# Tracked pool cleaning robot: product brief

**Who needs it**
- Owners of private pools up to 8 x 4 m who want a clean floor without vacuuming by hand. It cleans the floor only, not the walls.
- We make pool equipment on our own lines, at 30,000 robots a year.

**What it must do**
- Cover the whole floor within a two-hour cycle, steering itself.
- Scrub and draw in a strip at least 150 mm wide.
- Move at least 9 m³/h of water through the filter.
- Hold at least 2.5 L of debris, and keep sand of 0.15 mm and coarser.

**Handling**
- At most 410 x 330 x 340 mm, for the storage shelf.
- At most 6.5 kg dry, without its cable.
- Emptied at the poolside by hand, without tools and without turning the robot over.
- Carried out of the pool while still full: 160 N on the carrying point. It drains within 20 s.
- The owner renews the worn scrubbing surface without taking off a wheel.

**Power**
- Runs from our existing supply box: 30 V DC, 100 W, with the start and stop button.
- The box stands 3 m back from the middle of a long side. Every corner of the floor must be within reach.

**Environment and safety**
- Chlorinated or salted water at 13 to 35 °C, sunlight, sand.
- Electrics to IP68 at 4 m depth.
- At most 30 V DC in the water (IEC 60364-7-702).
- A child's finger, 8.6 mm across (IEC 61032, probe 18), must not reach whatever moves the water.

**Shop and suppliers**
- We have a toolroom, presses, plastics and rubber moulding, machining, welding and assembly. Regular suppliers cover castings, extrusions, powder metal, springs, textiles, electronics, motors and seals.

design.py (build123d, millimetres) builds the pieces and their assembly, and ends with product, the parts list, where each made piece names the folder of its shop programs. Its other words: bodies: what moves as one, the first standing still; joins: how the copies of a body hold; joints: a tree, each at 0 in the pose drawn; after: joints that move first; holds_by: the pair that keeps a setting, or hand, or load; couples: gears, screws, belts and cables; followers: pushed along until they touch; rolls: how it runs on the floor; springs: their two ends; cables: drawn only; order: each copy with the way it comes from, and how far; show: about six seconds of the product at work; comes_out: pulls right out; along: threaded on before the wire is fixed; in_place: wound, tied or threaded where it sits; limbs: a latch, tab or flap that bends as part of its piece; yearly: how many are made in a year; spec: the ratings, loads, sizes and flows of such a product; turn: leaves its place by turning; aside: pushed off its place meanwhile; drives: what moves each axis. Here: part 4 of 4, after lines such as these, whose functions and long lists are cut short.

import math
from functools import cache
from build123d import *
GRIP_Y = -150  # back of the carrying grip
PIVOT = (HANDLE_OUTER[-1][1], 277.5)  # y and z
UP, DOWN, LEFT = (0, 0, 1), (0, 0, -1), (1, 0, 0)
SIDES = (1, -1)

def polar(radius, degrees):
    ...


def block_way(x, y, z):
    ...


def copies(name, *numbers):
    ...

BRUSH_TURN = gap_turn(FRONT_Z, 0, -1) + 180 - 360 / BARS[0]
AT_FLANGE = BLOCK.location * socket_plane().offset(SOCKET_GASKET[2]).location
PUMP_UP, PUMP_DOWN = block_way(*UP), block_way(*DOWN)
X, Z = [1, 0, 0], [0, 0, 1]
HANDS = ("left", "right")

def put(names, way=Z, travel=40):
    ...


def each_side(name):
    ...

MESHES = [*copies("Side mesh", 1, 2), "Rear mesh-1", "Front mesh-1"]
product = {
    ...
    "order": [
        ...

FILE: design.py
        {"group": "pump motor", "steps": [
            {"put": ["Pump motor-1", "Pump motor rotor-1"]},
            put("Pump plate-1", PUMP_DOWN),
            put(copies("Pump motor screw", 1, 2), PUMP_DOWN),
        ]},
        {"group": "motor block", "steps": [
            {"put": ["Motor housing-1"]},
            put("Shaft seal-1", X),
            put("Shaft seal-2", PUMP_UP),
            put("Shaft seal-3", PUMP_UP),
            put("Socket gasket-1", list(AT_FLANGE.z_axis.direction)),
            put("Supply socket-1", list(AT_FLANGE.z_axis.direction)),
            {"put": ["Socket nut-1"], "path": [list(AT_FLANGE.z_axis.direction * -12), block_way(0, 0, -60)]},
            {"put": ["@gearmotor"], "path": [[-19, 0, 0], block_way(0, 0, -60)]},
            put(copies("Bracket screw", 1, 2), PUMP_DOWN, 60),
            put("@pump motor", PUMP_DOWN, 170),
            put(copies("Pump plate screw", 1, 2, 3, 4), PUMP_DOWN, 60),
            put("@block cover", PUMP_DOWN),  # once the three pairs of leads are plugged in
            put(copies("Motor cover screw", *range(1, 7)), PUMP_DOWN),
            put("Motor pinion-1", X),
            put("Propeller-1", PUMP_UP),
            put("Propeller screw-1", PUMP_UP),
            put("Flow guide-1", PUMP_UP, 70),
            put(copies("Flow guide screw", 1, 2), PUMP_UP, 110),
        ]},
        {"group": "roller", "steps": [{"put": ["Brush roller-1"]}, put("Brush roller-2", (-1, 0, 0))]},

        {"group": "top", "steps": [{"put": ["Upper shell-1"]}, put(copies("Float", 1, 2), DOWN, 150)]},
        {"group": "filter", "steps": [
            {"put": ["Filter basket-1"]},
            {"put": MESHES, "in_place": "poured"},
            put("Inlet flap-1", Z, 120),
        ]},
        {"group": "lid and filter", "steps": [
            {"put": ["Lid-1"]},
            {"put": ["Skirt lip-1"], "in_place": "poured"},
            {**put("@filter", DOWN), "aside": {f"{hand} buckle": [-side * 1.5, 0, 0] for hand, side in zip(HANDS, SIDES)}},
        ]},
        {"put": ["Chassis-1"]},
        put(copies("Axle bush", 1, 3) + ["Shaft bush-1"], X),
        put(copies("Axle bush", 2, 4) + ["Clutch bush-1"], (-1, 0, 0)),
        *({"put": [f"Axle bush-{n}"], "path": [[-side * 15, 0, 0], way]} for n, side, way in ((5, 1, [0, -70, 0]), (6, -1, [0, -70, 0]), (7, 1, [0, 0, 80]), (8, -1, [0, 0, 80]))),
        put(copies("Drain flap", 1, 2), DOWN),
        put("Tail flap-1", (0, 1, 0)),
        *each_side("Stub axle"),
        put(copies("Axle clip", 1, 2), Z, 70),
        put("@motor block", Z, 120),  # for service it comes out past the shaft, once a clip is pulled and the gear slid aside
        put(copies("Block washer", 1, 2, 3, 4), Z, 120),
        put(copies("Block screw", 1, 2, 3, 4), Z, 120),
        {"put": ["Transmission gear-1"], "path": [[9, 0, 0], [0, 0, 80]]},
        put("Clutch dog-1", Z, 70),
        put("Clutch spring-1", Z, 70),
        put("Transmission shaft-1", (-1, 0, 0), 240),
        put(copies("Shaft clip", 1, 2, 3), Z, 70),
        put("Wheel pinion-1", X),
        put("Clutch pinion-1", (-1, 0, 0)),
        put("Pawl-1", (-1, 0, 0)),
        put("Pawl screw-1", (-1, 0, 0)),
        put("@roller", (0, -1, 0), 120),
        put("Front axle-1", X, 280),
        put("Brush pin-1", (0, *polar(-1, BRUSH_TURN)), 70),
        {"put": ["Brush mat-1"], "in_place": "wound"},  # wrapped round the roller, and its tabs pushed home
        *each_side("Rear wheel"),
        put("Front wheel-1", X),
        put("Idler wheel-1", (-1, 0, 0)),
        *each_side("Track"),  # stretched on, with its lugs between the bars
        *each_side("Rear wheel cap"),
        *each_side("Front wheel cap"),
        put(copies("Wheel washer", 1, 3), X),
        put(copies("Wheel washer", 2, 4), (-1, 0, 0)),
        put(copies("Wheel screw", 1, 3), X),
        put(copies("Wheel screw", 2, 4), (-1, 0, 0)),
        put("Left side cover-1", X),
        put("Right side cover-1", (-1, 0, 0)),
        put(copies("Side cover screw", 1, 2), X, 50),
        put(copies("Side cover screw", 3, 4), (-1, 0, 0), 50),
        {"put": ["Cable plug-1"], "path": [list(AT_FLANGE.z_axis.direction * 8), [0, 0, 60]]},
        put("Cable stop-1"),
        put(["Cable clamp-1", "Cable grommet-1"]),  # the grommet is opened at its slit and goes round the cable first
        put(copies("Clamp screw", 1, 2)),
        put("Rear cover-1"),
        put("Lower shell-1", Z, 150),
        put("@top", Z, 150),
        put(copies("Shell washer", 1, 2, 3, 4), Z, 180),
        put(copies("Shell screw", 1, 2, 3, 4), Z, 180),
        put("Outlet cowl-1", PUMP_UP, 80),
        put("@lid and filter", Z, 190),
        {**put("Handle-1"), "turn": {"at": [0, *PIVOT], "axis": [-1, 0, 0], "angle": 90}},  # set in upright, and folded
        *each_side("Handle pin"),
    ],
    "show": [
        {"move": {"traction": -2160, "propeller": 5400}, "seconds": 3.4, "steady": True},
        {"move": {"handle": 90}, "seconds": 0.7},
        {"move": {"basket": 190}, "seconds": 1.2},
        {"move": {"left buckle": 4, "right buckle": 4}, "seconds": 0.3},
        {"move": {"lid": 50}, "seconds": 0.6},
    ],
    # The mass is without cable and control box, and the watts are those of the box.
    "spec": {"size": [290, 370, 300], "grams": 5500, "volts": 30, "watts": 100, "ip": 68, "depth_m": 4,
             "loads": [{"on": "Upper shell-1", "newtons": 160, "way": [0, -0.9, 0.45], "at": [0, GRIP_Y, 196]}]},  # lifted out by its grip, still full of water
}
